**Background**

We build industrial robots, lease them out and pay for their repairs ourselves. One arm axis needs a closed, fanless AC servo motor with a holding brake, an absolute encoder and an input pinion that drives the arm's reducer. We need 3,000 a year.

**Goals**

- 1.5 kW at 3,000 rpm (4.78 N m), 11.9 N m peak, 4,500 rpm top speed.
- Cogging below 2 % of rated torque.
- Hold 7 N m with the power off.
- Absolute position over many turns, at least 100,000 steps a turn.
- 12,000 hours at 3,000 rpm between bearing changes, with 686 N across and 196 N along the shaft at the teeth.
- Survive an emergency-stop torque of 18 N m.
- Pinion, brake, encoder and power lead replaceable without disturbing the winding.
- Works cost up to €450.

**Constraints**

- The arm offers a 100 mm square pad, a 95 H7 register 4 mm deep and four M8 bolts on a 115 mm circle.
- The reducer's wheel needs 14 teeth of module 1.25, 20°. Its face lies 93 to 104 mm ahead of the pad and is reached through a 30 mm passage.
- Behind the pad: 230 mm long and 110 mm wide. Nothing may stand more than 95 mm from the shaft axis, plugs included. Mass up to 8.5 kg.
- Supply: 200 V three-phase, 8.8 A continuous, 23 A peak; 24 V ±10 % for the brake; 5 V and a 3.6 V backup cell for the encoder.
- A power lead of at least 200 mm, and a closed spare cable entry on the opposite side.
- IP65, air up to 40 °C, gear grease at the front.
- The maker has a general machine shop with gear cutting, grinding, sheet metal and coil winding. Its regular suppliers cover castings, forgings, extrusions, sintered parts, pressings, plastics, rubber, heat treatment, coatings and electronics.

---

**What the teeth do to the motor**

The pitch diameter is 14 × 1.25 = 17.5 mm. Peak torque gives 11.9 / 0.00875 / cos 20° = 1,450 N at the teeth, and the 18 N m stop gives 2,190 N. Both exceed the 686 N side load. They act 98.5 mm ahead of the pad on an overhung pinion, so the front end governs the shaft and bearings.

**Decisions**

1. **Short coils, to fit 230 mm.** Stator, brake and encoder stand in line behind the flange. A distributed winding overhangs its stack by some 20 mm at each end. Coils wound on single teeth overhang by 6.8 mm. The motor ends 214 mm behind the pad; the distributed winding needs 20 mm where posts and board now take 8 mm in front and 9.6 mm behind, so it would need 22 mm more where 16 mm are left. I take 12 slots and 8 poles, with 152 laminations of 0.5 mm.

2. **Rotor size.** The magnets are 43 mm across and 76 mm long. At 110 °C, 70 mm would give an estimated 4.5 N m of the 4.78 asked, and 11.4 of the 11.9 at peak; 76 mm gives 4.5 × 76 / 70 = 4.89 N m and 11.4 × 76 / 70 = 12.4 N m. Rated torque asks for 4.78 / (2 × 110 cm³) = 22 kPa of shear in the 0.5 mm air gap, which suits a fanless motor. Four coils in parallel make a phase, so the 0.6 mm wire carries 8.8 / 4 / 0.283 = 7.8 A/mm².

3. **Two skewed magnet rings.** Cogging repeats every 15°. Each neodymium ring is skewed by 7.5°, and the second starts where the first ends, so together they span one period. Spinning stresses them by only about 0.7 MPa at 4,500 rpm, against a strength of some 80 MPa, so they need no band. Eight beads of silicone adhesive, 3 × 32 mm, carry peak torque at 11.9 / 0.018 / (8 × 3 × 32) = 0.86 MPa; its strength at 110 °C under reversing torque is still to be proved. It is cured at 130 °C, hotter than the rotor runs, so the steel core does not stretch the rings.

4. **A separate pinion on a taper.** Teeth cut on the shaft would scrap the rotor when they wear, and we pay for that. A straight 24 mm shaft leaves a 2 mm sleeve wall with 1 mm clearance in the passage, but its standard key needs a 3.3 mm slot. A taper seats a slimmer nose without play and lets the pinion be drawn off. So the shaft ends in a 1:10 taper, 22 mm at its root, inside a 26.5 mm sleeve. The 0.02 mm shrink fit holds about 0.12 × 35 MPa × π × 20 × 38.5 × 10 mm = 100 N m. The taper's root sees 2,190 × 93.5 / 1,045 mm³ = 196 MPa in the stop, so the shaft is 42CrMo4, quenched and tempered to 1,000 MPa.

5. **A large front bearing.** The bearing centres are 121 mm apart and the teeth 111.5 mm ahead of the front one. It therefore carries 686 × 232.5 / 121 = 1,320 N. A 6206 (19.5 kN) lasts 18,000 h at 3,000 rpm; a 6205 (14 kN) lasts about 6,700 h and fails. With the preload, the 196 N along the shaft can make 326 N; 0.56 × 1,320 + 2 × 326 = 1,390 N then leaves the 6206 15,300 h. The 6206 is fixed. A 6204 floats behind, preloaded with 130 N by a wave washer.

6. **An extruded frame between two castings.** A one-piece cast body needs a core over 100 mm deep, and 1° of draft leaves 1.9 mm a side to bore away. An extrusion is straight and brings the bolt ways with it. Four M4 bolts at 2.2 N m clamp the frame between the castings with about 11 kN.

7. **A pin for the stator.** The laminations are shrunk in with 0.09 mm. At 100 °C the frame outgrows them by 86 × 11e-6 × 80 = 0.076 mm, so little grip remains. A 4 mm spring pin takes the 11.9 / 0.043 = 277 N; it shears at over 5 kN.

8. **A spring-applied brake.** Six springs press with 500 N. Two faces at a friction of 0.3 and a mean radius of 26 mm hold 7.8 N m. The disc slides on a toothed hub. Spacers, disc and armature set a 0.15 mm air gap without adjustment.

9. **A bought encoder with its own bearings.** An encoder without bearings would make our shaft runout part of its accuracy. This one has 18 bits. A 0.3 mm leaf spring stops its case from turning but gives 1 mm along the shaft, and 8 mm standoffs hold it off the warm brake. A flat on the shaft sets its hub to the poles. Its feet stand 45° from the standoffs, so turning the case round or the spring over shifts the case only by quarter turns, and the 8 poles repeat every quarter turn.

10. **Leads that can be cut and replaced.** A ring board joins the 24 coil ends. Three leads rise through a sleeved window into the terminal box, where crimp splices meet the power cable. A crimped ring behind the grommet takes the cable's pull. The brake has a plug under its own cover. An angle plug keeps the encoder cable low: a straight plug and the cable's bend would pass 95 mm.

11. **Keeping water and grease out.** A lip seal faces the gears, O-rings close the frame, and gaskets close the covers. A second lip seal keeps brake dust from the encoder.

**Making 3,000 a year within the cost aim**

- End housings: A356, gravity die-cast with 1 mm of stock, then turned from both sides. The encoder cover is pressure die-cast.
- Frame: 6063, extruded and bored from both ends.
- Laminations: 456,000 a year justify a progressive die.
- Terminal box: milled from bar, which saves a casting tool.
- Retainer, brake plate, armature, shield, leaf spring and wiring cover: laser-cut, so none needs a press tool.
- Shaft: turned, with taper and seats ground. Pinion: 16MnCr5, hobbed, case-hardened and ground.
- Insulators, bobbin and outlet cap: moulded PBT. Flat gaskets and slot insulation: die-cut.
- Brake body, hub and spacers: turned steel, the hub hobbed as well. Friction disc: pressed phenolic compound. Brake springs: coiled from wire.
- Bought: magnets, bearings, seals, encoder, wave washer, connectors, keys and screws.

**Assembly**

1. Wind the stator, solder the board and varnish. Drop the stator into the warm frame and pin it.
2. Bond, magnetise and balance the rotor. Add the retainer, front bearing and flange.
3. Guide the rotor in. Add the rear bearing and rear housing, and tighten the tie bolts crosswise.
4. Fit the brake hub. Lead the brake's plug up, lift the brake with 24 V, slide it over the hub and screw it down.
5. Press in the dust seal. Fit the shield, slide the encoder onto the shaft's flat and screw it down, then close its cover.
6. Mate the brake's plug and close the wiring cover. Screw on the earth wire, splice the leads and close the box.
7. Press in the oil seal, warm the pinion by 100 K, fit it and secure its screw.

**Repair**

Prop the arm before the brake or the motor comes off, or it can fall. The encoder comes off behind its cover, and the brake after the encoder. The pinion is drawn off from the front; its flats hold the rotor while the screw is turned. A new power lead needs new splices. Whenever the encoder has been off or a phase has been spliced anew, a start at low current, with the arm propped and nobody in its reach, must prove that the motor turns the right way. After an encoder refit the arm's zero is then set anew, since the count of turns is lost and the case may sit quarter turns from where it was.

**Check against the brief**

- Rated torque: to be measured hot. Estimates are 5.48 N m with magnets at 20 °C and 4.89 at 110 °C, against 4.78.
- Peak torque: to be proved at 23 A with hot magnets. The estimate is 12.4 N m against 11.9.
- 4,500 rpm: to be tested. The line back-EMF, 5.48 / 8.8 / √3 × 471 rad/s = 169 V, stays within the supply.
- Cogging: to be tested against 2 % of 4.78 = 0.096 N m.
- Holding torque: to be tested. It is 7.8 N m if the lining reaches a friction of 0.3.
- Brake release at 21.6 V: to be tested. The estimated pull is 800 N against 500 N.
- Position: met, 262,144 steps a turn against 100,000; the count of turns relies on the backup cell.
- 12,000 hours: bearing fatigue met at 15,300 h; grease and seal life to be tested.
- 18 N m stop: met by the shaft at 196 MPa, or 392 with a notch factor of 2, against a yield of 650 MPa, and by the taper's grip at 100 N m. Whether the taper stays shut under 2,190 N × 93.5 mm = 205 N m of bending, and the tooth roots, are to be tested. About the taper's middle the bending asks for 6 × 2,190 × 73.5 / (20 × 38.5²) = 33 MPa at its ends, hardly below the fit's 35, so a tighter fit must be worked out first.
- Replaceable parts: met. An encoder refitted at a wrong angle can make the arm run away and strike the fitter, so the hub and the case each fit only at angles that match the encoder's zero to the poles, and every refit ends with the start at low current. Phases crossed at new splices can do the same, so a new power lead ends with that start too.
- Arm and wheel interfaces: met. The teeth span 92 to 105 mm, and nothing in the passage exceeds 28 mm. The 95 h7 pilot stands 3 mm high in the 4 mm register, and four 9 mm holes lie on the 115 mm circle.
- Size: met, 214 of 230 mm long, 100 of 110 mm wide and about 87 of 95 mm from the axis with the plug on.
- Mass: estimated at 7.7 kg, to be weighed.
- Power lead: met, about 245 mm of sheath against 200. Spare entry: met, 9 mm and capped.
- IP65 and 40 °C air: to be tested. The encoder may reach 104 °C against its 105 °C rating, the thinnest margin here. The test must run the brake at 26.4 V, where its coil gives 19 × 1.1² = 23 W; past 105 °C, a hotter-rated encoder is needed.
- Cost: not costed, so the €450 isn't shown; bought parts, tools and shop hours must be summed before release. The extruded frame, milled box and laser-cut plates serve it.

**Trade-offs still open**

- The nose, taken as a 24 mm bar, bends 686 × 93.5³ / (3 × 210,000 × 16,300) = 0.055 mm at the teeth, and 0.12 mm under the 1,450 N of peak torque, so the contact pattern needs checking. That peak tilts the teeth by 1,450 × 93.5² / (2 × 210,000 × 16,300) = 0.0019 rad, or 0.02 mm over the wheel's face, so the pinion needs a lead correction.
- The brake lifts until its gap reaches an estimated 0.26 mm. That leaves about 0.11 mm of wear before the disc is changed. How many emergency stops that allows depends on the arm's inertia, which we still have to ask for.

design.py (build123d, millimetres) builds the pieces and their assembly, and ends with product, the parts list, where each made piece names the folder of its shop programs. Its other words: bodies: what moves as one, the first standing still; joins: how the copies of a body hold; joints: a tree, each at 0 in the pose drawn; after: joints that move first; stops: copies that meet at the end of a range; springs: their two ends; cables: drawn only; order: each copy with the way it comes from, and how far; show: about six seconds of the product at work; part_of: the larger machine; in_place: wound, tied or threaded where it sits; yearly: how many are made in a year; spec: the ratings, loads, sizes and flows of such a product; drives: what moves each axis; tolerances: datums, sizes and fits that matter, by piece. Part 1 of 3:

FILE: design.py
"""AC servo motor for a robot axis: 1.5 kW, 100 mm flange, holding brake, absolute encoder and input pinion."""
import math

from build123d import *


# Round pieces are built along z with +y up. A station (..._AT) is a distance behind the flange face.
SIDE = 100
HALF = SIDE / 2
LOBE, RELIEF_R = 31, 14  # each corner is relieved for the mounting bolts
LOBE_TOP = 45
CAST_STOCK, CAST_DRAFT = 1, 1
PITCH = {3: 0.5, 4: 0.7}
CLEAR = {3: 3.4, 4: 4.5}
BREAK = 0.5  # lead-in of seats and spigots
GASKET_T, GASKET_SET = 1, 0.8  # free and squeezed

# Front flange: 100 square, pilot 95 h7, four holes of 9 on a 115 circle
FLANGE_T, FLANGE_CORNERS, NECK_FLAT = 9, 133, 28
PILOT_D, PILOT_H = 95, 3
MOUNT_CIRCLE, MOUNT_HOLE = 115, 9
SEAL_BORE, SEAL_D, SEAL_W = 28, 45, 5
SEAL_STOP_D = 42
FRONT_BEARING, FRONT_BEARING_AT = (30, 62, 16), 5  # 6206
RING_SHOULDER_D, CLAMP_GAP = 54, 0.2  # the gap outlasts the 0.12 that a bearing may be narrow
RETAINER_D, RETAINER_T, RETAINER_CIRCLE = 79.6, 4, 72  # its screws take 1 N m
RETAINER_SCREW_AT, WASHER_T = 6, 1  # floor of the counterbores, and the bonded washers on it
COUNTERBORE_D = 7.5

# Frame
FRAME_AT, FRAME_L = 17, 108
FRAME_FLAT, RIBS, RIB_R = 22, 3, 0.4
BORE_D, SHOULDER_D, REGISTER_L = 86, 85, 6
SPIGOT_D, SPIGOT_L, SPIGOT_BORE = BORE_D - 0.04, 5, 80.4
ORING_BORE, ORING_CORD, GROOVE_D, GROOVE_W = 83, 1.5, 83.6, 2
TIE_CIRCLE, TIE_ANGLE, TIE_L, TIE_THREAD, TIE_WAY = 96.5, 32, 166, 9.5, 5  # tightened to 2.2 N m, which leaves room for the hot frame
WINDOW_L, WINDOW_W, WINDOW_SLEEVE = 7, 14, (1, 10)  # lead window behind the stack, and its sleeve's wall and length
EARTH_SPOT = (103, 5.5)  # station and side of the earth screw, under the box

# Stator: 12 slots, needle-wound
STACK_AT, SHEET_T, SHEETS, SLOTS = 34.5, 0.5, 152, 12
STACK_L = SHEETS * SHEET_T
STACK_END = STACK_AT + STACK_L
STATOR_D, STATOR_BORE = BORE_D + 0.09, 44  # shrink fit, of which a frame at 80 C loses 0.06
PIN_D, PIN_L, PIN_AT, PIN_NOTCH = 4, 8, 90, 1.2  # keeps the hot stack from turning
TOOTH_W, TIP_R, SLOT_FLOOR, SLOT_MOUTH, SLOT_R = 6, 23.5, 38.5, 2.6, 0.6
PEG_CIRCLE, PEG_HOLE, PEG_D, PEG_L = 80, 2.5, 2.2, 2.5
INSULATOR_D, INSULATOR_BORE, INSULATOR_T, INSULATOR_TOOTH = 83, 44.4, 2.5, 5.9  # its thickness is the end turns' creepage to the iron
POST_R, POST_T, POST_H, GUARD_R, GUARD_T, GUARD_W, GUARD_H = 38.9, 1.6, 8, 23.5, 1.6, 5.6, 7
LINER_T, LINER_R = 0.25, 0.5
WEDGE_T, WEDGE_W = 0.8, 5.6  # laps each lip of the liner by 1.5, for 2.5 of creepage
COIL_IN, COIL_OUT, END_TURN, TURNS, WIRE_D = 24.5, 38, 4.3, 102, 0.6  # the wire fills two thirds of a coil's side
NEEDLE_LANE = 2.5  # between neighbouring coils, for a needle 2 wide
TAIL_R, TAIL_OFF = 26, 3.3
BOARD_D, BOARD_BORE, BOARD_T, TAIL_HOLE, LEAD_HOLE = 79, 46, 1.6, 1, 1.8
LEAD_R, LEAD_ANGLES, NOTCH_W, NOTCH_R = 35.5, (60, 120, 150), 13, 35
BOARD_AT, WINDOW_AT = STACK_END + POST_H, STACK_END + WINDOW_L / 2
TOOTH_ANGLES = [(k + 0.5) * 360 / SLOTS for k in range(SLOTS)]

# Rotor. The rings are bonded blank and magnetised together, in a fixture that the keyway clocks. Each ring's poles are skewed by half
# a cogging period and the second ring goes on where the first ends, so that the whole rotor is skewed by one period.
MAGNET_D, MAGNET_BORE, POLES = 43, 36, 8
MAGNET_SKEW = 360 / math.lcm(SLOTS, POLES) / 2
LAND_L, LAND_PLAY, GLUE_LINE = 3, 0.06, 0.2  # lands centre the rings, with play for the hot core; the adhesive lies between them
NOSE_D, NOSE_TAPER, NOSE_L, NOSE_R, PINION_AT = 22, 1 / 10, 45, 1.6, -5  # shaft end 22, taper 1:10 of ISO/R 775
NOSE_GRIP = 0.02  # the pinion goes on 100 K warm and is drawn 0.2 up the taper; its screw only secures it
NOSE_KEY, NOSE_KEY_AT, NOSE_KEY_FLOOR = (4, 12), -24, 7.2  # DIN 6885: width and length; it lies parallel to the axis
HUB_KEY, HUB_KEY_DEPTH = (5, 10), 3  # DIN 6885
KEY_GRIP, KEY_CLEAR = 0.03, 0.25  # the middle of P9 in the shaft; room over the key
FRONT_CLIP, HUB_CLIP = (28.6, 38, 1.5), (14.3, 21, 1)  # DIN 471: groove, outside, thickness
COLLAR_D, COLLAR_L, REAR_SHOULDER_D, TAIL_D = 39, 3, 26, 14
STUB_D, STUB_L, END_THREAD = 9, 12, 12
STUB_FLAT, FLAT_PLAY = 3.5, 0.03  # the flat's distance from the axis; it sets the encoder's hub to the poles

# Pinion
PINION_L, SLEEVE_D, SLEEVE_L, WAIST_D, WAIST_L = 100, 26.5, 32, 24, 61
FLATS_AF, FLATS_FROM, FLATS_L = 20, 47.5, 10
MODULE, TEETH, BACKLASH, FACE_W, HOB_R = 1.25, 14, 0.06, 13, 23
TIP_D = MODULE * (TEETH + 2)
ROOT_D = TIP_D - 4.5 * MODULE
RUN_OUT_V, RUN_OUT_R = 60, ROOT_D / 2 - 0.5  # the gaps run out as vees
PINION_BORE_L, DRAW_HOLE, KEYWAY_L, CHIP_ROOM = 41.5, 5, 26, (12, 3)  # a crescent at the keyway's end takes the broach's chips

# Rear housing
REAR_AT, REAR_L, REAR_FLAT = FRAME_AT + FRAME_L, 50, 23
REAR_END = REAR_AT + REAR_L
REAR_BEARING, REAR_BEARING_AT, WAVE_H = (20, 47, 14), REAR_AT + 2, 2  # 6204
WAVE_D, WAVE_W, WAVE_T, WAVES = REAR_BEARING[1] - 0.4, 3.8, 0.45, 4  # the wave washer that preloads both bearings
WEB_FROM, WEB_TO, BOSS_D, HUB_OUT_D, HUB_WAY_D = 6, 11, 11, 56, 38
BRAKE_SEAT, WEB_HOLE_AT, WEB_SLEEVE_AT = 20, (1.9, 35), 4
HEAD_HOLE, HEAD_HOLE_L = 6, 3.6  # the heads of the spacers' screws drop into these and clock the brake
CHANNEL_FROM, CHANNEL_L, CHANNEL_W, CHANNEL_DEPTH, CHANNEL_R = 15.5, 27.5, 24, 11, 3.5  # holds the brake's plug and the slack of its leads
LEAD_NOTCH_W, LEAD_NOTCH_Y, LEAD_NOTCH_L = 6, 41.5, 7.5  # lets the leads pass as the brake slides in
LID_SEAT_H, LID_SEAT_W = 1.1, 57  # the wiring cover lies on metal ahead of its gasket and behind it
FOAM_FROM, FOAM_L, FOAM_WINDOW, FOAM_T, FOAM_SET = 8, 40, 40, 4, 2.6
CHEEK, CHEEK_FOOT, SIDE_SCREW_Y = 29.95, 42, 45.8
CHANNEL_MIDDLE, FOAM_MIDDLE, STEP_L = CHANNEL_FROM + CHANNEL_L / 2, FOAM_FROM + FOAM_L / 2, FOAM_L + 1
LID_Y = HALF + LID_SEAT_H

# Brake: spring-applied, 7 N m, 24 V. The springs press with 500 N, which holds 7.8 N m at a friction of 0.3; the hot coil pulls 800 N at 21.6 V.
BRAKE_D, PLATE_D, BRAKE_CIRCLE = 82, 81, 73
PLATE_T, PLATE_BORE, ARMATURE_BORE, BRAKE_GAP = 3.8, 44, 32, 0.15  # plate, armature and body all clear the hub's teeth
DISC_D, DISC_T, SPACER_D = 65, 2.85, 7  # the spacers keep the disc within 0.5 of the axis until it meets the hub
SPACER_PILOT, SPACER_PILOT_L, PILOT_HOLE, PILOT_HOLE_L = 4.9, 2, 5, 2.3  # each spacer stands in the body, so none can drop out
GUIDE_NOTCH, FREE_NOTCH = 7.3, 8  # three spacers guide the armature, three only carry the brake's screws
SPACER_L = DISC_T + PLATE_T + BRAKE_GAP
BODY_L, BODY_BORE, HUB_ROOM_L, COIL_ROOM, COIL_ROOM_L = 19, 24, 7, (43, 64), 14
DUST_SEAL_D, DUST_SEAL_W = 28, 7  # keeps the lining's dust from the encoder
BOBBIN_T, BOBBIN_L, BOBBIN_CONE, BOBBIN_PLAY, GATE_ROOM = 1, 13.5, 0.3, 0.2, 0.6
SPRING_D, SPRING_WIRE, SPRING_COILS, SPRING_FREE, POCKET_D, POCKET_L = 6, 1.1, 8, 18.5, 6.5, 13
SPRING_L = POCKET_L + BRAKE_GAP
SPACER_ANGLES, BRAKE_SCREW_ANGLES, SPRING_ANGLES = (105, 225, 345), (45, 165, 285), range(15, 360, 60)
SPACER_THREAD, BRAKE_LEAD_HOLE, BRAKE_LEAD_AT, SLEEVING_L = 10.5, 4, 10, 8.8
HUB_MODULE, HUB_TEETH, HUB_BACKLASH, HUB_LEAD_IN = 1.25, 22, 0.1, 1.2
HUB_BORE, HUB_L = 15, 12  # the teeth overrun the disc by 2.3 ahead and 6.85 behind
PLATE_AT = REAR_AT + BRAKE_SEAT
DISC_AT = PLATE_AT + PLATE_T
ARMATURE_AT = DISC_AT + DISC_T
BODY_AT = DISC_AT + SPACER_L
HUB_AT = PLATE_AT + 1.5

# Encoder and its cover. The encoder rides on the shaft in its own bearings; a leaf spring on two standoffs keeps its case from turning
# and holds it clear of the warm brake.
SHIELD_D, SHIELD_BORE, SHIELD_T, ENCODER_ANGLES, STANDOFF_L = 64, 18, 1, (330, 150), 8
LEAF_T, LEAF_R, LINK_W, STRUT_W, EYE_D, LEAF_RING = 0.3, 0.8, 3, 8, 7, (20, 34)
ENCODER_D, ENCODER_L, ENCODER_FOOT, ENCODER_HUB_D, ENCODER_HUB_L = 60, 24, 1.5, 16, 17
FOOT_CIRCLE, FOOT_ANGLES = 46, (105, 285)  # 45 degrees from the standoffs, so that a spring turned over shifts the case by a whole pair of poles
LEAF_AT = BODY_AT + BODY_L + SHIELD_T + STANDOFF_L
ENCODER_AT = LEAF_AT + LEAF_T
STUB_AT = ENCODER_AT + 1.2
COVER_AT, COVER_L, COVER_D, COVER_RIM, COVER_EDGE = REAR_END + GASKET_SET, 38, 87.5, 4, 3
COVER_WALL, COVER_DRAFT, COLUMN_DRAFT, COVER_STOCK = 2.5, 1.4, 2, 0.6
COLUMN_CIRCLE, COLUMN_ANGLE, COLUMN_D, COLUMN_L = 93.5, 54, 8.6, 19
BUMP_D, BUMP_L, BUMP_ROOM = 10.8, 8, 8
PAD_Y, RECEPTACLE_AT, RECEPTACLE_SIDE, RECEPTACLE_SQUARE, RECEPTACLE_HOLE = 45, 25.5, 25, 18.2, 13
RECEPTACLE_T = 2.5

# Wiring cover
LID_AT, LID_T, LID_R, LID_STRIP, LID_NOTCH, LID_NECK, LID_DROP = 130.5, 1, 1, 5, 5, 48, 8.3
LID_L = REAR_END - LID_AT
LID_SCREW_AT = 152

# Terminal box, on the 31.8 screw square of a size 22 power receptacle
BOX_AT, BOX_SQUARE, BOX_FRONT, BOX_L, BOX_W, BOX_H, BOX_R = 98, 31.8, 30.5, 53, 41, 22, 1
BOX_ROOM_W, BOX_ROOM_H, BOX_WALL, BOX_ROOM_R, BAY_L, BAY_WALL = 20, 19, 3, 4.5, 20, 3.5
OUTLET_D, OUTLET_X, OUTLET_Z = 9, -1.5, 5.8
CAP_X, CAP_L, CAP_W, CAP_T, CAP_DOME, CAP_SCREWS = 1.5, 22.5, 19, 10, 7, (16, 12.6)
CAP_WALL, CAP_DRAFT = 2, 0.7
BOX_Z = SIDE + GASKET_SET

# Harness
POWER_D, SIGNAL_D, CORE_D, THIN_D = 7, 6.2, 2.2, 1.2
CLIP_W, CLIP_T, CLIP_R, CLIP_LEG, CLIP_HOLE = 10.5, 0.8, 2.8, 16.5, 4.3

UP = (Align.CENTER, Align.CENTER, Align.MIN)
DOWN = (Align.CENTER, Align.CENTER, Align.MAX)


def polar(r, angle):
    return r * math.cos(math.radians(angle)), r * math.sin(math.radians(angle))


def on_circle(d, angles=(45, 135, 225, 315)):
    return [polar(d / 2, a) for a in angles]


def corners(x, y):
    return [(x, y), (-x, y), (-x, -y), (x, -y)]


def lean(length, degrees=CAST_DRAFT):
    return length * math.tan(math.radians(degrees))


def broken(points):
    """Corners (diameter, z) of a turned outline; a third number is that corner's chamfer."""
    out = []
    for k, (d, z, *size) in enumerate(points):
        for other in (points[k - 1], points[(k + 1) % len(points)]) if size else ():
            share = size[0] / math.hypot((other[0] - d) / 2, other[1] - z)
            out.append((d + (other[0] - d) * share, z + (other[1] - z) * share))
        out += [] if size else [(d, z)]
    return out


def half_section(points):
    with BuildSketch(Plane.XZ) as section:
        Polygon(*[(d / 2, z) for d, z in broken(points)], align=None)
    return section.sketch


def tapped(d, depth):
    """A blind tapped hole, going down from z = 0."""
    core, drilled = d - PITCH[d], depth + 1.6 * PITCH[d]
    with BuildPart() as hole:
        revolve(half_section([(0, 0), (d, 0), (d, -depth), (core, -depth), (core, -drilled), (0, -drilled - lean(core / 2, 20))]), Axis.Z)
    return hole.part


def housing_outline(z, flat, inset=0, top=None):
    """The section of the end housings: four flats and four relieved corners; top squares the upper side at that height."""
    side, lobe, tip = HALF - inset, LOBE - inset, LOBE_TOP - inset
    with BuildSketch(Plane.XY.offset(z)) as outline:
        with BuildLine():
            for turn in (0, 90, 180, 270):
                face = [(top - inset, -lobe), (top - inset, lobe)] if top and turn == 90 else [(side, -flat), (side, flat)]
                points = [Vector(p).rotate(Axis.Z, turn) for p in [(tip, -lobe), *face, (tip, lobe), (lobe, tip)]]
                Polyline(points[:-1])
                RadiusArc(points[-2], points[-1], RELIEF_R)
        make_face()
    return outline.sketch


def gear_outline(module, teeth, thinner, root_d, tip_d):
    """Involute teeth of 20 degrees, with a gap on +x."""
    angle, base = math.radians(20), module * teeth / 2 * math.cos(math.radians(20))
    involute = lambda a: math.tan(a) - a
    half_tooth = lambda r: math.degrees((math.pi / 2 - thinner / module) / teeth + involute(angle) - involute(math.acos(min(base / r, 1))))
    foot = max(base, root_d / 2 + 0.2)
    radii = [foot + (tip_d / 2 - foot) * k / 3 for k in range(4)]
    with BuildSketch() as outline:
        with BuildLine():
            for k in range(teeth):
                middle = (k + 0.5) * 360 / teeth
                rise, fall = ([polar(r, middle + way * half_tooth(r)) for r in radii] for way in (-1, 1))
                after = middle + 360 / teeth - half_tooth(foot)
                Spline(rise)
                Line(rise[-1], fall[-1])
                Spline(fall)
                Polyline(fall[0], polar(root_d / 2, middle + half_tooth(foot) + 0.6), polar(root_d / 2, after - 0.6), polar(foot, after))
        make_face()
    return outline.sketch


# ---------------------------------------------------------------- housings

TIE_SPOTS = on_circle(TIE_CIRCLE, range(TIE_ANGLE, 360, 90))
COLUMN_SPOTS = on_circle(COLUMN_CIRCLE, range(COLUMN_ANGLE, 360, 90))
FRONT_BEARING_END = FRONT_BEARING_AT + FRONT_BEARING[2]
SEAL_END = SEAL_W - PILOT_H
FLANGE_END = FRAME_AT + SPIGOT_L
FLANGE_PILOT = [(SEAL_D, -PILOT_H), (PILOT_D, -PILOT_H, BREAK), (PILOT_D, 0), (FLANGE_CORNERS + 4, 0)]
FLANGE_SEAL_SEAT = [(SEAL_D + 4, -PILOT_H), (SEAL_D, -PILOT_H, BREAK), (SEAL_D, SEAL_END), (SEAL_STOP_D - 6, SEAL_END)]
FLANGE_BEARING_SEAT = [(SPIGOT_BORE, FLANGE_END + 2), (SPIGOT_BORE, FRONT_BEARING_END - CLAMP_GAP), (FRONT_BEARING[1], FRONT_BEARING_END - CLAMP_GAP, BREAK),
                       (FRONT_BEARING[1], FRONT_BEARING_AT), (RING_SHOULDER_D, FRONT_BEARING_AT), (RING_SHOULDER_D, FRONT_BEARING_AT - 1),
                       (SEAL_STOP_D, FRONT_BEARING_AT - 1), (SEAL_STOP_D, SEAL_END - 1)]


def spigot(face, way):
    """The turned spigot that stands on a housing's face and enters the frame."""
    return [(SPIGOT_BORE - 4, face + way * SPIGOT_L), (SPIGOT_D, face + way * SPIGOT_L, BREAK), (SPIGOT_D, face), (SIDE + 24, face)]


def spigot_cut(face, way):
    beyond, groove = face + way * (SPIGOT_L + 2), [face + way * (SPIGOT_L + s * GROOVE_W) / 2 for s in (1, -1)]
    end, edge, *foot = spigot(face, way)
    return half_section([end, edge, (SPIGOT_D, groove[0]), (GROOVE_D, groove[0]), (GROOVE_D, groove[1]), (SPIGOT_D, groove[1]), *foot, (foot[-1][0], beyond), (end[0], beyond)])


def flange_outline(z, inset):
    with BuildSketch(Plane.XY.offset(z)) as outline:
        Rectangle(SIDE - 2 * inset, SIDE - 2 * inset)
        Circle(FLANGE_CORNERS / 2 - inset, mode=Mode.INTERSECT)
    return outline.sketch


def flange_core():
    """The room that the rear half of the die leaves in the flange."""
    s = CAST_STOCK
    return half_section([(0, -PILOT_H - s), (SEAL_STOP_D - 2.8 * s, -PILOT_H - s), (SEAL_STOP_D - 2 * s, FRONT_BEARING_AT + s), (FRONT_BEARING[1] - 3.2 * s, FRONT_BEARING_AT + s, 1),
                         (FRONT_BEARING[1] - 2 * s, FLANGE_END + s), (0, FLANGE_END + s)])


def flange_casting():
    s, plate, neck = CAST_STOCK, lean(FLANGE_T + CAST_STOCK, 1.5), lean(FRAME_AT + 2 * CAST_STOCK, 1.5)
    with BuildPart() as casting:
        loft([flange_outline(-s, 0), flange_outline(FLANGE_T, plate)], ruled=True)
        loft([housing_outline(FLANGE_T, NECK_FLAT, plate), housing_outline(FRAME_AT + s, NECK_FLAT, neck)], ruled=True)
        revolve(half_section([(0, -PILOT_H - s), (PILOT_D + 2 * s, -PILOT_H - s), (PILOT_D + 2.3 * s, -s), (BORE_D + 2.4 * s, -s),
                              (BORE_D + 2.4 * s, FRAME_AT + s), (BORE_D + 2 * s, FLANGE_END + s), (0, FLANGE_END + s)]), Axis.Z)
        revolve(flange_core(), Axis.Z, mode=Mode.SUBTRACT)
    return casting.part


def make_front_flange():
    ahead = -PILOT_H - 2
    with BuildPart() as flange:
        add(flange_casting())
        revolve(half_section([(0, ahead), (0, SEAL_END), *FLANGE_SEAL_SEAT[:0:-1], *FLANGE_PILOT[1:], (FLANGE_PILOT[-1][0], ahead)]), Axis.Z, mode=Mode.SUBTRACT)
        revolve(half_section([*FLANGE_BEARING_SEAT, (0, SEAL_END - 1), (0, FLANGE_END + 2)]), Axis.Z, mode=Mode.SUBTRACT)
        revolve(spigot_cut(FRAME_AT, 1), Axis.Z, mode=Mode.SUBTRACT)
        with Locations(on_circle(MOUNT_CIRCLE)):
            Hole(MOUNT_HOLE / 2)
        with Locations(Plane.XY.offset(-PILOT_H).reverse()), Locations(on_circle(RETAINER_CIRCLE)):
            CounterBoreHole(CLEAR[4] / 2, COUNTERBORE_D / 2, RETAINER_SCREW_AT + PILOT_H)
        with Locations([(x, y, FRAME_AT) for x, y in TIE_SPOTS]):
            add(tapped(4, TIE_THREAD), mode=Mode.SUBTRACT)
    return flange.part


def frame_outline():
    """The extrusion: each flat falls to the corner reliefs over three ribs."""
    wide, high = (LOBE - FRAME_FLAT) / RIBS, (HALF - LOBE_TOP) / RIBS
    ribs = [(HALF - high * (k // 2 + k % 2), FRAME_FLAT + wide * (k // 2)) for k in range(2 * RIBS + 1)]
    side = [(x, -y) for x, y in ribs[::-1]] + ribs + [(LOBE, LOBE_TOP)]
    with BuildSketch() as outline:
        with BuildLine():
            for turn in (0, 90, 180, 270):
                points = [Vector(p).rotate(Axis.Z, turn) for p in side]
                Polyline(points[:-1])
                RadiusArc(points[-2], points[-1], RELIEF_R)
        make_face()
        fillet(outline.vertices(), RIB_R)
        Circle(SHOULDER_D / 2, mode=Mode.SUBTRACT)
        with Locations(TIE_SPOTS):
            Circle(TIE_WAY / 2, mode=Mode.SUBTRACT)
    return outline.sketch


def frame_bore(face, floor):
    """A bore from one end of the frame, with the lead-in for its O-ring."""
    way = 1 if floor > face else -1
    return [(BORE_D + 0.8, face), (BORE_D, face + way), (BORE_D, floor), (SHOULDER_D - 1, floor)]


BOX_THREAD = 7.3


def make_frame():
    with BuildPart() as frame:
        extrude(frame_outline(), FRAME_L)
        for face, floor in ((0, REGISTER_L), (FRAME_L, STACK_AT - FRAME_AT)):
            revolve(half_section([*frame_bore(face, floor), (SHOULDER_D - 1, face)]), Axis.Z, mode=Mode.SUBTRACT)
        top = Plane((0, HALF, -FRAME_AT), x_dir=(0, 0, 1), z_dir=(0, 1, 0))
        with BuildSketch(top), Locations((WINDOW_AT, 0)):
            SlotOverall(WINDOW_W, WINDOW_L, rotation=90)
        extrude(amount=-10, mode=Mode.SUBTRACT)
        with Locations(top), Locations((BOX_AT, 0)), GridLocations(BOX_SQUARE, BOX_SQUARE, 2, 2):
            add(tapped(4, BOX_THREAD), mode=Mode.SUBTRACT)
        with Locations(top), Locations((PIN_AT, 0)):
            Hole(PIN_D / 2, 10)
        with Locations(top), Locations(EARTH_SPOT):
            Hole(4 / 2, 10)
    return frame.part


HUB_FRONT = REAR_BEARING_AT - REAR_AT
HUB_FLOOR = HUB_FRONT + REAR_BEARING[2] + WAVE_H
REAR_BEARING_SEAT = [(HUB_OUT_D + 2, HUB_FRONT), (REAR_BEARING[1], HUB_FRONT, BREAK), (REAR_BEARING[1], HUB_FLOOR), (HUB_WAY_D, HUB_FLOOR), (HUB_WAY_D, BRAKE_SEAT + 2)]
BRAKE_BORE = [(BRAKE_D + 4, REAR_L), (BRAKE_D, REAR_L, BREAK), (BRAKE_D, BRAKE_SEAT), (HUB_WAY_D - 2, BRAKE_SEAT)]
COLUMN_THREAD, SIDE_THREAD, BRAKE_THREAD = 6.5, 6, 7


def rear_front_core():
    """The room that the front half of the die leaves: inside the spigot, round the hub and in the bearing seat."""
    s, seat = CAST_STOCK, REAR_BEARING[1] - 2 * CAST_STOCK
    return half_section([(0, -SPIGOT_L - s), (SPIGOT_BORE + 0.2, -SPIGOT_L - s), (SPIGOT_BORE - 0.5, WEB_FROM, 0.8), (HUB_OUT_D + 0.4, WEB_FROM, 0.8), (HUB_OUT_D, HUB_FRONT - s),
                         (seat, HUB_FRONT - s), (seat - 1, HUB_FLOOR - s, 1), (HUB_WAY_D - 2 * s, HUB_FLOOR - s), (HUB_WAY_D - 2.4 * s, BRAKE_SEAT + s), (0, BRAKE_SEAT + s)])


def rear_casting():
    s, back = CAST_STOCK, REAR_L + CAST_STOCK
    room = BRAKE_D - 2 * s
    with BuildPart() as casting:
        loft([housing_outline(-s, REAR_FLAT, lean(back + s), LID_Y + 2 * s), housing_outline(back, REAR_FLAT, 0, LID_Y + 2 * s)], ruled=True)
        with Locations((0, 0, -s)):
            Cone(BORE_D / 2 + s, BORE_D / 2 + 1.2 * s, SPIGOT_L, align=DOWN)
        revolve(half_section([(0, back), (room, back), (room - 2 * lean(back - WEB_TO), WEB_TO, 1.5), (HUB_OUT_D + 0.6, WEB_TO, 1.5), (HUB_OUT_D, BRAKE_SEAT + s), (0, BRAKE_SEAT + s)]),
                Axis.Z, mode=Mode.SUBTRACT)
        with BuildSketch(Plane.XY.offset(WEB_TO - 1)), PolarLocations(BRAKE_CIRCLE / 2 - 2, 6, BRAKE_SCREW_ANGLES[0]):
            Rectangle(16, BOSS_D)  # six ribs carry the brake
        extrude(amount=BRAKE_SEAT + s - WEB_TO + 1, taper=2)
        revolve(rear_front_core(), Axis.Z, mode=Mode.SUBTRACT)
    return casting.part


def make_rear_housing():
    behind = REAR_L + 2
    with BuildPart() as housing:
        add(rear_casting())
        revolve(spigot_cut(0, -1), Axis.Z, mode=Mode.SUBTRACT)
        revolve(half_section([*REAR_BEARING_SEAT, (0, BRAKE_SEAT + 2), (0, 0), (HUB_OUT_D + 2, 0)]), Axis.Z, mode=Mode.SUBTRACT)
        revolve(half_section([(SIDE + 24, behind), (SIDE + 24, REAR_L), *BRAKE_BORE[1:], (BRAKE_BORE[-1][0], behind)]), Axis.Z, mode=Mode.SUBTRACT)
        # The top is milled for the wiring cover: two cheeks, a raised seat, and across the seat a step for the foam.
        with BuildSketch(Plane.XY.offset(-1)):
            with Locations((0, LID_Y + 2)):
                Rectangle(SIDE, 4)
            with GridLocations(LID_SEAT_W + 5, 0, 2, 1), Locations((0, HALF + 2)):
                Rectangle(5, 4)
            with GridLocations(2 * CHEEK + 5, 0, 2, 1), Locations((0, CHEEK_FOOT + 5)):
                Rectangle(5, 10)
        extrude(amount=behind, mode=Mode.SUBTRACT)
        top = Plane((0, LID_Y, 0), x_dir=(0, 0, 1), z_dir=(0, 1, 0))
        with BuildSketch(top):
            Rectangle(2 * (LID_AT - REAR_AT), SIDE)
        extrude(amount=-LID_SEAT_H, mode=Mode.SUBTRACT)
        with BuildSketch(top), Locations((FOAM_MIDDLE, 0)):
            Rectangle(STEP_L, SIDE)
        extrude(amount=-FOAM_SET, mode=Mode.SUBTRACT)
        with BuildSketch(top), Locations((CHANNEL_MIDDLE, 0)):
            RectangleRounded(CHANNEL_L, CHANNEL_W, CHANNEL_R)
        extrude(amount=-LID_SEAT_H - CHANNEL_DEPTH, mode=Mode.SUBTRACT)
        with BuildSketch(Plane.XY.offset(REAR_L)):
            SlotCenterPoint((0, LEAD_NOTCH_Y - 4), (0, LEAD_NOTCH_Y), LEAD_NOTCH_W)
        extrude(amount=-LEAD_NOTCH_L, mode=Mode.SUBTRACT)
        with Locations(TIE_SPOTS):
            Hole(CLEAR[4] / 2)
        with Locations([(x, y, BRAKE_SEAT) for x, y in on_circle(BRAKE_CIRCLE, BRAKE_SCREW_ANGLES)]):
            add(tapped(3, BRAKE_THREAD), mode=Mode.SUBTRACT)
        with Locations([(x, y, BRAKE_SEAT) for x, y in on_circle(BRAKE_CIRCLE, SPACER_ANGLES)]):
            Cylinder(HEAD_HOLE / 2, HEAD_HOLE_L, align=DOWN, mode=Mode.SUBTRACT)
        with Locations(WEB_HOLE_AT):
            Hole(BRAKE_LEAD_HOLE / 2)
        with Locations([(x, y, REAR_L) for x, y in COLUMN_SPOTS]):
            add(tapped(3, COLUMN_THREAD), mode=Mode.SUBTRACT)
        with Locations([Plane((way * CHEEK, SIDE_SCREW_Y, LID_SCREW_AT - REAR_AT), z_dir=(way, 0, 0)) for way in (1, -1)]):
            add(tapped(3, SIDE_THREAD), mode=Mode.SUBTRACT)
    return housing.part


COVER_TOP = LID_Y + LID_T


def core_pin(length, draft):
    """The cored hole for an M3 screw."""
    with BuildPart() as pin:
        Cone(CLEAR[3] / 2 + lean(length, draft), CLEAR[3] / 2, length, align=UP)
    return pin.part


def cover_casting():
    s, inside = COVER_STOCK, COVER_D / 2 - COVER_WALL
    with BuildPart() as casting:
        Cone(COVER_D / 2, COVER_D / 2 - lean(COVER_L, 1), COVER_L, align=UP)
        fillet(casting.edges().filter_by(GeomType.CIRCLE).sort_by(Axis.Z)[-1], COVER_EDGE)
        loft([housing_outline(-s, REAR_FLAT, 0, COVER_TOP), housing_outline(COVER_RIM, REAR_FLAT, lean(COVER_RIM + s, 2.5), COVER_TOP)], ruled=True)
        with BuildSketch(Plane.XY.offset(-s)), Locations((0, PAD_Y - 3.5)):
            RectangleRounded(RECEPTACLE_SIDE + 1.5, 9.5, 1)
        extrude(amount=COVER_L + s, taper=1)
        with Locations([(x, y, -s) for x, y in COLUMN_SPOTS]):
            Cone(COLUMN_D / 2, COLUMN_D / 2 - lean(COLUMN_L, 1), COLUMN_L + s, align=UP)
        with Locations([(x, y, COVER_RIM) for x, y in TIE_SPOTS]):  # caps over the tie bolts' heads
            Cone(BUMP_D / 2 - 0.2, BUMP_D / 2 - 0.6, BUMP_L - COVER_RIM, align=UP)
        with BuildPart(mode=Mode.SUBTRACT) as room:
            with Locations((0, 0, -s)):
                Cone(inside, inside - lean(COVER_L - COVER_WALL, COVER_DRAFT), COVER_L - COVER_WALL + s, align=UP)
            fillet(room.edges().filter_by(GeomType.CIRCLE).sort_by(Axis.Z)[-1], 1.5)
        with Locations([(x, y, -s) for x, y in TIE_SPOTS]):
            Cone(BUMP_ROOM / 2 + 0.1, BUMP_ROOM / 2 - 0.3, 4.6 + s, align=UP, mode=Mode.SUBTRACT)
        with Locations([(x, y, -s) for x, y in COLUMN_SPOTS]):
            add(core_pin(COLUMN_L + s, COLUMN_DRAFT), mode=Mode.SUBTRACT)
    return casting.part


PAD_FROM = RECEPTACLE_AT - RECEPTACLE_SIDE / 2 - 1


def make_encoder_cover():
    with BuildPart() as cover:
        add(cover_casting())
        split(bisect_by=Plane.XY)
        pad = Plane((0, PAD_Y, RECEPTACLE_AT), x_dir=(0, 0, 1), z_dir=(0, 1, 0))
        with BuildSketch(pad):
            Rectangle(2 * (RECEPTACLE_AT - PAD_FROM), RECEPTACLE_SIDE + 6)
        extrude(amount=3, mode=Mode.SUBTRACT)
        with Locations(pad):
            Hole(RECEPTACLE_HOLE / 2, 10)
            with GridLocations(RECEPTACLE_SQUARE, RECEPTACLE_SQUARE, 2, 2):
                Hole(3 / 2, 8)
    return cover.part


def make_wiring_cover():
    """Along x like the motor; z = 0 is its underside."""
    wide = 2 * LOBE
    with BuildPart() as cover:
        with BuildSketch(Plane.YZ.offset(LID_STRIP + LID_NOTCH)):
            with Locations((0, LID_T - 15)):
                RectangleRounded(wide, 30, LID_R + LID_T)
                RectangleRounded(wide - 2 * LID_T, 30 - 2 * LID_T, LID_R, mode=Mode.SUBTRACT)
            with Locations((0, -LID_DROP - 15)):
                Rectangle(wide + 2, 30, mode=Mode.SUBTRACT)
        extrude(amount=LID_L - LID_STRIP - LID_NOTCH)
        with BuildSketch():
            Rectangle(LID_STRIP, wide - 2 * LID_T, align=(Align.MIN, Align.CENTER))
            Rectangle(LID_STRIP + LID_NOTCH, LID_NECK, align=(Align.MIN, Align.CENTER))
        extrude(amount=LID_T)
        with Locations(Plane((LID_SCREW_AT - LID_AT, 0, SIDE_SCREW_Y - LID_Y), z_dir=(0, 1, 0))):
            Hole(CLEAR[3] / 2)
    return cover.part


BOX_MIDDLE = BOX_L / 2 - BOX_FRONT
BOX_SINK, CAP_THREAD = 4, 7
CAP_SCREW_SPOTS = [(CAP_X + x, BOX_H / 2 + z) for x, z in corners(CAP_SCREWS[0] / 2, CAP_SCREWS[1] / 2)]


def box_room():
    """The room for the splices, with a bay behind the cable's grommet."""
    with BuildSketch() as room:
        with Locations((BOX_MIDDLE, 0)):
            RectangleRounded(BOX_L - 2 * BOX_WALL, BOX_ROOM_W, BOX_ROOM_R)
        RectangleRounded(BAY_L, BOX_W / 2 - BAY_WALL, BOX_ROOM_R, align=(Align.CENTER, Align.MAX))
    return room.sketch


def make_terminal_box():
    """Along x like the motor; the origin is the middle of the screw square, on the open face."""
    with BuildPart() as box:
        with BuildSketch(), Locations((BOX_MIDDLE, 0)):
            RectangleRounded(BOX_L, BOX_W, BOX_R)
        extrude(amount=BOX_H)
        extrude(box_room(), BOX_ROOM_H, mode=Mode.SUBTRACT)
        with Locations((0, 0, BOX_H)), GridLocations(BOX_SQUARE, BOX_SQUARE, 2, 2):
            CounterBoreHole(CLEAR[4] / 2, COUNTERBORE_D / 2, BOX_SINK)
        with Locations(Plane((OUTLET_X, -BOX_W / 2, OUTLET_Z), z_dir=(0, -1, 0)), Plane((CAP_X, BOX_W / 2, BOX_H / 2), z_dir=(0, 1, 0))):
            Hole(OUTLET_D / 2, 12)
        with Locations([Plane((x, BOX_W / 2, z), z_dir=(0, 1, 0)) for x, z in CAP_SCREW_SPOTS]):
            add(tapped(3, CAP_THREAD), mode=Mode.SUBTRACT)
    return box.part


def make_outlet_cap():
    """Shuts the spare outlet, on a bead of sealant."""
    dome = CAP_T - 0.5
    with BuildPart() as cap:
        with BuildSketch():
            RectangleRounded(CAP_L, CAP_W, 1.5)
        extrude(amount=CAP_T, taper=1)
        with Locations((0, 0, dome)):
            Sphere(CAP_DOME, arc_size1=0, align=UP)
        for long, wide in ((CAP_L - 2 * CAP_WALL, 6), (9.6, CAP_W - 2 * CAP_WALL)):
            with BuildSketch():
                RectangleRounded(long, wide, 1)
            extrude(amount=CAP_T - CAP_WALL, taper=1, mode=Mode.SUBTRACT)
        with Locations((0, 0, CAP_T - CAP_WALL - 1)):
            Cone(CAP_DOME - CAP_WALL + 0.1, CAP_DOME - CAP_WALL, CAP_WALL + 0.5, align=UP, mode=Mode.SUBTRACT)
        with Locations((0, 0, dome)):
            Sphere(CAP_DOME - CAP_WALL, arc_size1=0, align=UP, mode=Mode.SUBTRACT)
        with GridLocations(*CAP_SCREWS, 2, 2):
            add(core_pin(CAP_T, CAP_DRAFT), mode=Mode.SUBTRACT)
    return cap.part


def make_box_gasket():
    with BuildPart() as gasket:
        with BuildSketch():
            with Locations((BOX_MIDDLE, 0)):
                RectangleRounded(BOX_L + 1.4, BOX_W + 1.4, BOX_R + 0.7)
            add(box_room(), mode=Mode.SUBTRACT)
            with GridLocations(BOX_SQUARE, BOX_SQUARE, 2, 2):
                Circle(CLEAR[4] / 2, mode=Mode.SUBTRACT)
        extrude(amount=GASKET_T)
    return gasket.part


def make_wiring_gasket():
    """A frame of closed-cell foam, along x like the motor, soft enough for the thin cover to squeeze."""
    with BuildPart() as gasket:
        with BuildSketch():
            RectangleRounded(FOAM_L, 2 * (LOBE - LID_T - LID_R), 1)
            with Locations((CHANNEL_MIDDLE - FOAM_MIDDLE, 0)):
                RectangleRounded(CHANNEL_L, FOAM_WINDOW, CHANNEL_R, mode=Mode.SUBTRACT)
        extrude(amount=FOAM_T)
    return gasket.part


def make_cover_gasket():
    with BuildPart() as gasket:
        with BuildSketch():
            add(housing_outline(0, REAR_FLAT, 0, HALF))
            with Locations(COLUMN_SPOTS):
                Circle(CLEAR[3] / 2, mode=Mode.SUBTRACT)
            Circle(BRAKE_D / 2, mode=Mode.SUBTRACT)
            for x, y in TIE_SPOTS:  # open round the tie bolts' heads
                with Locations((x, y)):
                    SlotCenterPoint((x / 10, y / 10), (0, 0), BUMP_ROOM - 0.4, mode=Mode.SUBTRACT)
        extrude(amount=GASKET_T)
    return gasket.part


def make_bearing_retainer():
    with BuildPart() as retainer:
        Cylinder(RETAINER_D / 2, RETAINER_T, align=UP)
        Hole(RING_SHOULDER_D / 2)
        with Locations(on_circle(RETAINER_CIRCLE)):
            Hole(4 / 2)
    return retainer.part


# ---------------------------------------------------------------- stator

def slot_corners(tooth_w, tip=TIP_R, floor=SLOT_FLOOR):
    """One slot, lying along +x, from the bore round to the bore."""
    half = math.pi / SLOTS
    flank = lambda x: (x, x * math.tan(half) - tooth_w / 2 / math.cos(half))
    side = [(STATOR_BORE / 2 - 1, SLOT_MOUTH / 2), (tip, SLOT_MOUTH / 2), flank(tip), flank(floor)]
    return [(x, -y) for x, y in side] + side[::-1]


def slot_outline(tooth_w):
    with BuildSketch() as slot:
        Polygon(*slot_corners(tooth_w), align=None)
        fillet(slot.vertices().filter_by(lambda v: abs(v.Y) > SLOT_MOUTH / 2 + 0.1), SLOT_R)
    return slot.sketch


PEG_SPOTS = on_circle(PEG_CIRCLE, TOOTH_ANGLES[1::3])


def pin_notch():
    with BuildSketch() as notch, Locations((0, STATOR_D / 2)):
        RectangleRounded(PIN_D + 0.1, 2 * PIN_NOTCH, 0.3)
    return notch.sketch


def make_lamination():
    """One ring with twelve teeth, coated with bonding varnish."""
    with BuildPart() as lamination:
        with BuildSketch():
            Circle(STATOR_D / 2)
            Circle(STATOR_BORE / 2, mode=Mode.SUBTRACT)
            with PolarLocations(0, SLOTS):
                add(slot_outline(TOOTH_W), mode=Mode.SUBTRACT)
            with Locations(PEG_SPOTS):
                Circle(PEG_HOLE / 2, mode=Mode.SUBTRACT)
            add(pin_notch(), mode=Mode.SUBTRACT)
        extrude(amount=SHEET_T)
    return lamination.part


def make_end_insulator():
    """Lies on the stack at z = 0. Posts and guards keep the end turns in, and the rear posts carry the board."""
    with BuildPart() as insulator:
        with BuildSketch():
            Circle(INSULATOR_D / 2)
            Circle(INSULATOR_BORE / 2, mode=Mode.SUBTRACT)
            with PolarLocations(0, SLOTS):
                add(slot_outline(INSULATOR_TOOTH), mode=Mode.SUBTRACT)
        extrude(amount=INSULATOR_T)
        for radius, thick, wide, high in ((POST_R, POST_T, GUARD_W, POST_H), (GUARD_R, GUARD_T, GUARD_W, GUARD_H)):
            with BuildSketch(Plane.XY.offset(INSULATOR_T)), PolarLocations(radius, SLOTS, TOOTH_ANGLES[0]):
                Rectangle(thick, wide)
            extrude(amount=high - INSULATOR_T, taper=0.8)
        with Locations(PEG_SPOTS):
            Cone(PEG_D / 2 - 0.1, PEG_D / 2, PEG_L, align=DOWN)
    return insulator.part


LINER_WAY = slot_corners(TOOTH_W + LINER_T, TIP_R + LINER_T / 2, SLOT_FLOOR - LINER_T / 2)[1:-1]
LINER_L = STACK_L + 2 * INSULATOR_T


def make_slot_liner():
    """Polyester film folded to the slot's floor and flanks, with a lip under each tooth's tip; z = 0 is the middle of the stack."""
    with BuildPart() as liner:
        with BuildSketch():
            with BuildLine():
                FilletPolyline(LINER_WAY, radius=LINER_R + LINER_T / 2)
            trace(line_width=LINER_T)
        extrude(amount=LINER_L / 2, both=True)
    return liner.part


def make_slot_wedge():
    """Lies on the liner's lips and shuts the slot between them."""
    with BuildPart() as wedge:
        Box(LINER_L, WEDGE_W, WEDGE_T, align=UP)
    return wedge.part


def tail_spots(angle):
    return [Vector(TAIL_R, way * TAIL_OFF).rotate(Axis.Z, angle) for way in (-1, 1)]


def make_coil():
    """Wound on the tooth along +x, with its two ends; z = 0 is the middle of the stack."""
    inside = STACK_L + 2 * INSULATOR_T
    with BuildPart() as coil:
        for radius in (COIL_IN, COIL_OUT):
            with BuildSketch(Plane.YZ.offset(radius)):
                RectangleRounded(2 * lean(radius, 180 / SLOTS) - NEEDLE_LANE / math.cos(math.pi / SLOTS), inside + 2 * END_TURN, 2.8)
        loft(ruled=True)
        with BuildSketch():
            RegularPolygon(SLOT_FLOOR - LINER_T, SLOTS, major_radius=False)
        extrude(amount=inside, both=True, mode=Mode.INTERSECT)
        with BuildSketch(Plane.YZ):
            Rectangle(TOOTH_W + 2 * LINER_T, inside)
        extrude(amount=COIL_OUT + 1, mode=Mode.SUBTRACT)
        with BuildSketch(Plane.XY.offset(inside / 2 + 1)), Locations(tail_spots(0)):
            Circle(WIRE_D / 2)
        extrude(amount=POST_H + BOARD_T - INSULATOR_T - 0.4)
    return coil.part


def make_connection_board():
    with BuildPart() as board:
        with BuildSketch():
            Circle(BOARD_D / 2)
            Circle(BOARD_BORE / 2, mode=Mode.SUBTRACT)
            with Locations((0, NOTCH_R + 5)):  # way for the leads, under the frame's window
                RectangleRounded(NOTCH_W, 10, 1.5, mode=Mode.SUBTRACT)
            with Locations([spot for angle in TOOTH_ANGLES for spot in tail_spots(angle)]):
                Circle(TAIL_HOLE / 2, mode=Mode.SUBTRACT)
            with Locations(on_circle(2 * LEAD_R, LEAD_ANGLES)):
                Circle(LEAD_HOLE / 2, mode=Mode.SUBTRACT)
        extrude(amount=BOARD_T)
    return board.part


# ---------------------------------------------------------------- rotor

SHAFT_END = STUB_AT + STUB_L
HUB_END = HUB_AT + HUB_L
CORE_FIT, HUB_FIT, STUB_FIT = MAGNET_BORE - LAND_PLAY, HUB_BORE - 0.01, STUB_D - 0.01
FRONT_SEAT, REAR_SEAT = (bearing[0] + 0.011 for bearing in (FRONT_BEARING, REAR_BEARING))  # the top of k5
NOSE_TIP_D, SHOULDER_AT = NOSE_D - NOSE_TAPER * (NOSE_L + PINION_AT), PINION_AT + NOSE_R
SHAFT_FRONT = [(0, -NOSE_L), (NOSE_TIP_D, -NOSE_L, 1), (NOSE_D, PINION_AT), (NOSE_D + 2 * NOSE_R, SHOULDER_AT), (SEAL_BORE, SHOULDER_AT, BREAK), (SEAL_BORE, 1),
               (FRONT_SEAT, 1, 0.4), (FRONT_SEAT, FRONT_BEARING_END), (MAGNET_BORE, FRONT_BEARING_END, BREAK), (MAGNET_BORE, STACK_AT - COLLAR_L),
               (COLLAR_D, STACK_AT - COLLAR_L), (COLLAR_D, STACK_AT)]
SHAFT_REAR = [(0, SHAFT_END), (STUB_FIT, SHAFT_END, BREAK), (STUB_FIT, STUB_AT), (TAIL_D, STUB_AT, BREAK), (TAIL_D, HUB_END + 4), (HUB_FIT, HUB_END + 3), (HUB_FIT, HUB_AT),
              (REAR_SEAT, HUB_AT, BREAK), (REAR_SEAT, REAR_BEARING_AT), (REAR_SHOULDER_D, REAR_BEARING_AT, BREAK), (REAR_SHOULDER_D, STACK_END + 1),
              (CORE_FIT, STACK_END + 1, 1), (CORE_FIT, STACK_AT), (COLLAR_D, STACK_AT)]
CLIP_GROOVES = [(FRONT_CLIP[0], FRONT_BEARING_AT - FRONT_CLIP[2] - 0.1, FRONT_BEARING_AT), (HUB_CLIP[0], HUB_END, HUB_END + HUB_CLIP[2] + 0.1)]
GLUE_BEDS = [(MAGNET_BORE - 2 * GLUE_LINE, start + LAND_L, start + STACK_L / 2 - LAND_L) for start in (STACK_AT, STACK_AT + STACK_L / 2)]
HUB_KEY_AT, HUB_KEY_FLOOR = HUB_AT + HUB_L / 2, HUB_BORE / 2 - HUB_KEY_DEPTH
KEY_SEATS = [(NOSE_KEY, NOSE_KEY_AT, NOSE_KEY_FLOOR), (HUB_KEY, HUB_KEY_AT, HUB_KEY_FLOOR)]
NOSE_KEYWAY_R, HUB_KEYWAY_R = (floor + key[0] + KEY_CLEAR for key, _, floor in KEY_SEATS)


def make_shaft():
    """The rotor's core is part of it. Both keyways and the encoder's flat face +x."""
    with BuildPart() as shaft:
        revolve(half_section(SHAFT_FRONT + SHAFT_REAR[-2::-1]), Axis.Z)
        with Locations((0, 0, PINION_AT)):  # the fillet between taper and shoulder
            Torus(NOSE_D / 2 + NOSE_R, NOSE_R, mode=Mode.SUBTRACT)
        for d, start, end in CLIP_GROOVES + GLUE_BEDS:
            revolve(half_section([(d, start), (d + 4, start), (d + 4, end), (d, end)]), Axis.Z, mode=Mode.SUBTRACT)
        for (wide, length), middle, floor in KEY_SEATS:
            with BuildSketch(Plane.YZ.offset(floor)), Locations((0, middle)):
                SlotOverall(length, wide - KEY_GRIP, rotation=90)
            extrude(amount=wide, mode=Mode.SUBTRACT)
        with Locations((STUB_FLAT - FLAT_PLAY, 0, STUB_AT + BREAK)):
            Box(STUB_D, STUB_D, STUB_L, align=(Align.MIN, Align.CENTER, Align.MIN), mode=Mode.SUBTRACT)
        with Locations(Plane.XY.offset(SHAFT_END), Plane.XY.offset(-NOSE_L).reverse()):
            add(tapped(4, END_THREAD), mode=Mode.SUBTRACT)
    return shaft.part


MOUTH_D = NOSE_D - NOSE_GRIP
THROAT_D = MOUTH_D - NOSE_TAPER * PINION_BORE_L
PINION_OUTSIDE = [(0, -PINION_L), (TIP_D, -PINION_L, BREAK), (TIP_D, -WAIST_L - 1.5), (WAIST_D - 3, -WAIST_L - 1.5), (WAIST_D, -WAIST_L), (WAIST_D, -SLEEVE_L - 1.5),
                  (SLEEVE_D, -SLEEVE_L), (SLEEVE_D, 0, 1), (NOSE_D, 0)]
PINION_INSIDE = [(MOUTH_D + 3, 0), (MOUTH_D, 0, BREAK), (THROAT_D, -PINION_BORE_L), (DRAW_HOLE, -PINION_BORE_L)]
CHIP_ROOM_X = NOSE_KEYWAY_R + 0.4 - CHIP_ROOM[0] / 2


def make_pinion():
    """z = 0 is the mouth of its taper, which stays clear of the shaft's shoulder; the keyway and one spanner flat face +x."""
    run_out, deep = FACE_W - PINION_L, TIP_D / 2 - RUN_OUT_R + 0.2
    with BuildPart() as pinion:
        revolve(half_section([(DRAW_HOLE, -PINION_L), *PINION_OUTSIDE[1:-1], *PINION_INSIDE[1:]]), Axis.Z)
        with Locations((CHIP_ROOM_X, 0, -KEYWAY_L)):
            Cylinder(CHIP_ROOM[0] / 2, CHIP_ROOM[1], align=DOWN, mode=Mode.SUBTRACT)
        Box(NOSE_KEYWAY_R, NOSE_KEY[0], KEYWAY_L, align=(Align.MIN, Align.CENTER, Align.MAX), mode=Mode.SUBTRACT)
        with Locations((0, 0, -FLATS_FROM)), GridLocations(FLATS_AF + 4, 0, 2, 1):
            Box(4, WAIST_D, FLATS_L, align=DOWN, mode=Mode.SUBTRACT)
        with BuildSketch(Plane.XY.offset(-PINION_L)):
            Circle(TIP_D)
            add(gear_outline(MODULE, TEETH, BACKLASH, ROOT_D, TIP_D + 0.3), mode=Mode.SUBTRACT)
        extrude(amount=FACE_W, mode=Mode.SUBTRACT)
        with BuildPart(mode=Mode.PRIVATE) as vee:
            with BuildSketch(Plane.XY.offset(run_out)) as section:
                Polygon((RUN_OUT_R, 0), (RUN_OUT_R + deep, -lean(deep, RUN_OUT_V / 2)), (RUN_OUT_R + deep, lean(deep, RUN_OUT_V / 2)), align=None)
            revolve(axis=Axis((RUN_OUT_R + HOB_R, 0, run_out), (0, 1, 0)), revolution_arc=34)
            revolve(split(section.sketch, Plane.XZ, mode=Mode.PRIVATE), Axis((0, 0, run_out), (1, 0, 0)), 180)
        with PolarLocations(0, TEETH):
            add(vee.part, mode=Mode.SUBTRACT)
    return pinion.part


# ---------------------------------------------------------------- brake

SPACER_SPOTS = on_circle(BRAKE_CIRCLE, SPACER_ANGLES + BRAKE_SCREW_ANGLES)
HUB_TIP_D = HUB_MODULE * (HUB_TEETH + 2)
HUB_OUTSIDE = [(HUB_BORE, HUB_L), (HUB_TIP_D, HUB_L, HUB_LEAD_IN), (HUB_TIP_D, 0), (HUB_BORE, 0)]

def make_brake_hub():
    with BuildPart() as hub:
        revolve(half_section([(HUB_BORE, HUB_L, BREAK), *HUB_OUTSIDE[1:-1], (HUB_BORE, 0, BREAK)]), Axis.Z)
        with BuildSketch():
            Circle(HUB_TIP_D)
            add(gear_outline(HUB_MODULE, HUB_TEETH, HUB_BACKLASH, HUB_TIP_D - 4.5 * HUB_MODULE, HUB_TIP_D + 0.3), mode=Mode.SUBTRACT)
        extrude(amount=HUB_L, mode=Mode.SUBTRACT)
        Box(HUB_KEYWAY_R, HUB_KEY[0], HUB_L, align=(Align.MIN, Align.CENTER, Align.MIN), mode=Mode.SUBTRACT)
    return hub.part


def make_friction_disc():
    with BuildPart() as disc:
        with BuildSketch():
            Circle(DISC_D / 2)
            add(gear_outline(HUB_MODULE, HUB_TEETH, -0.06, HUB_TIP_D - 3.6 * HUB_MODULE, HUB_TIP_D + 0.6), mode=Mode.SUBTRACT)
        extrude(amount=DISC_T)
    return disc.part


def make_brake_plate():
    with BuildPart() as plate:
        Cylinder(PLATE_D / 2, PLATE_T, align=UP)
        Hole(PLATE_BORE / 2)
        with Locations(SPACER_SPOTS):
            Hole(CLEAR[3] / 2)
    return plate.part


def armature_outline():
    with BuildSketch() as outline:
        Circle(PLATE_D / 2)
        Circle(ARMATURE_BORE / 2, mode=Mode.SUBTRACT)
        for angles, wide in ((SPACER_ANGLES, GUIDE_NOTCH), (BRAKE_SCREW_ANGLES, FREE_NOTCH)):
            with PolarLocations(BRAKE_CIRCLE / 2 + 5, 3, angles[0]):
                SlotCenterToCenter(10, wide, mode=Mode.SUBTRACT)
    return outline.sketch


def make_armature():
    with BuildPart() as armature:
        extrude(armature_outline(), PLATE_T)
    return armature.part


BODY_D, ENCODER_THREAD = BRAKE_D - 0.1, 7
HUB_ROOM = [(ARMATURE_BORE + 4, 0), (ARMATURE_BORE, 0, 0.3), (ARMATURE_BORE, HUB_ROOM_L), (BODY_BORE, HUB_ROOM_L)]
DUST_SEAL_SEAT = [(DUST_SEAL_D + 4, BODY_L), (DUST_SEAL_D, BODY_L, BREAK), (DUST_SEAL_D, BODY_L - DUST_SEAL_W), (BODY_BORE, BODY_L - DUST_SEAL_W)]


def make_brake_body():
    with BuildPart() as body:
        revolve(half_section([*HUB_ROOM[:0:-1], (COIL_ROOM[0], 0), (COIL_ROOM[0], COIL_ROOM_L), (COIL_ROOM[1], COIL_ROOM_L), (COIL_ROOM[1], 0),
                              (BODY_D, 0, BREAK), (BODY_D, BODY_L, BREAK), *DUST_SEAL_SEAT[1:]]), Axis.Z)
        with Locations(SPACER_SPOTS):
            Hole(PILOT_HOLE / 2, PILOT_HOLE_L)
        with Locations(on_circle(BRAKE_CIRCLE, SPRING_ANGLES)):
            Hole(POCKET_D / 2, POCKET_L)
        with Locations(on_circle(BRAKE_CIRCLE, BRAKE_SCREW_ANGLES)):
            Hole(CLEAR[3] / 2, BODY_L + 1)
        with Locations([Plane((x, y, 0), z_dir=(0, 0, -1)) for x, y in on_circle(BRAKE_CIRCLE, SPACER_ANGLES)]):
            add(tapped(3, SPACER_THREAD), mode=Mode.SUBTRACT)
        with Locations([(x, y, BODY_L) for x, y in on_circle(BRAKE_CIRCLE, ENCODER_ANGLES)]):
            add(tapped(3, ENCODER_THREAD), mode=Mode.SUBTRACT)
        with Locations(Plane((0, BODY_D / 2, BRAKE_LEAD_AT), z_dir=(0, 1, 0))):
            Hole(BRAKE_LEAD_HOLE / 2, 12)
    return body.part


BOBBIN_BORE, BOBBIN_D = COIL_ROOM[0] + BOBBIN_PLAY, COIL_ROOM[1] - 2 * GATE_ROOM
WINDING = [(BOBBIN_D, BOBBIN_T), (BOBBIN_BORE + 2.4 * BOBBIN_T, BOBBIN_T + BOBBIN_CONE), (BOBBIN_BORE + 2.4 * BOBBIN_T, BOBBIN_L - BOBBIN_T - BOBBIN_CONE), (BOBBIN_D, BOBBIN_L - BOBBIN_T)]


def make_brake_bobbin():
    with BuildPart() as bobbin:
        revolve(half_section([(BOBBIN_BORE + 0.4, 0), (BOBBIN_D, 0), *WINDING, (BOBBIN_D, BOBBIN_L), (BOBBIN_BORE, BOBBIN_L)]), Axis.Z)
    return bobbin.part


def make_brake_coil():
    with BuildPart() as coil:
        revolve(half_section(WINDING), Axis.Z)
        Cylinder(BOBBIN_D / 2 - 0.2, BOBBIN_L, align=UP, mode=Mode.INTERSECT)
    return coil.part


def make_ring(bore, outside, length, edge=0):
    with BuildPart() as ring:
        Cylinder(outside / 2, length, align=UP)
        Hole(bore / 2)
        if edge:
            chamfer(ring.edges().filter_by(GeomType.CIRCLE), edge)
    return ring.part


SPACER_OUTSIDE = [(SPACER_PILOT, SPACER_L + SPACER_PILOT_L, 0.3), (SPACER_PILOT, SPACER_L), (SPACER_D, SPACER_L), (SPACER_D, 0)]


def make_brake_spacer():
    with BuildPart() as spacer:
        revolve(half_section([(CLEAR[3], SPACER_L + SPACER_PILOT_L), *SPACER_OUTSIDE, (CLEAR[3], 0)]), Axis.Z)
    return spacer.part


def make_brake_spring():
    return make_ring(SPRING_D - 2 * SPRING_WIRE, SPRING_D, SPRING_L)


STANDOFF_SPOTS, FOOT_SPOTS = on_circle(BRAKE_CIRCLE, ENCODER_ANGLES), on_circle(FOOT_CIRCLE, FOOT_ANGLES)


def make_encoder_shield():
    """A disc with an ear under each standoff."""
    with BuildPart() as shield:
        with BuildSketch():
            Circle(SHIELD_D / 2)
            SlotCenterPoint((0, 0), STANDOFF_SPOTS[0], EYE_D)
            Circle(SHIELD_BORE / 2, mode=Mode.SUBTRACT)
            with Locations(STANDOFF_SPOTS):
                Circle(CLEAR[3] / 2, mode=Mode.SUBTRACT)
        extrude(amount=SHIELD_T)
    return shield.part
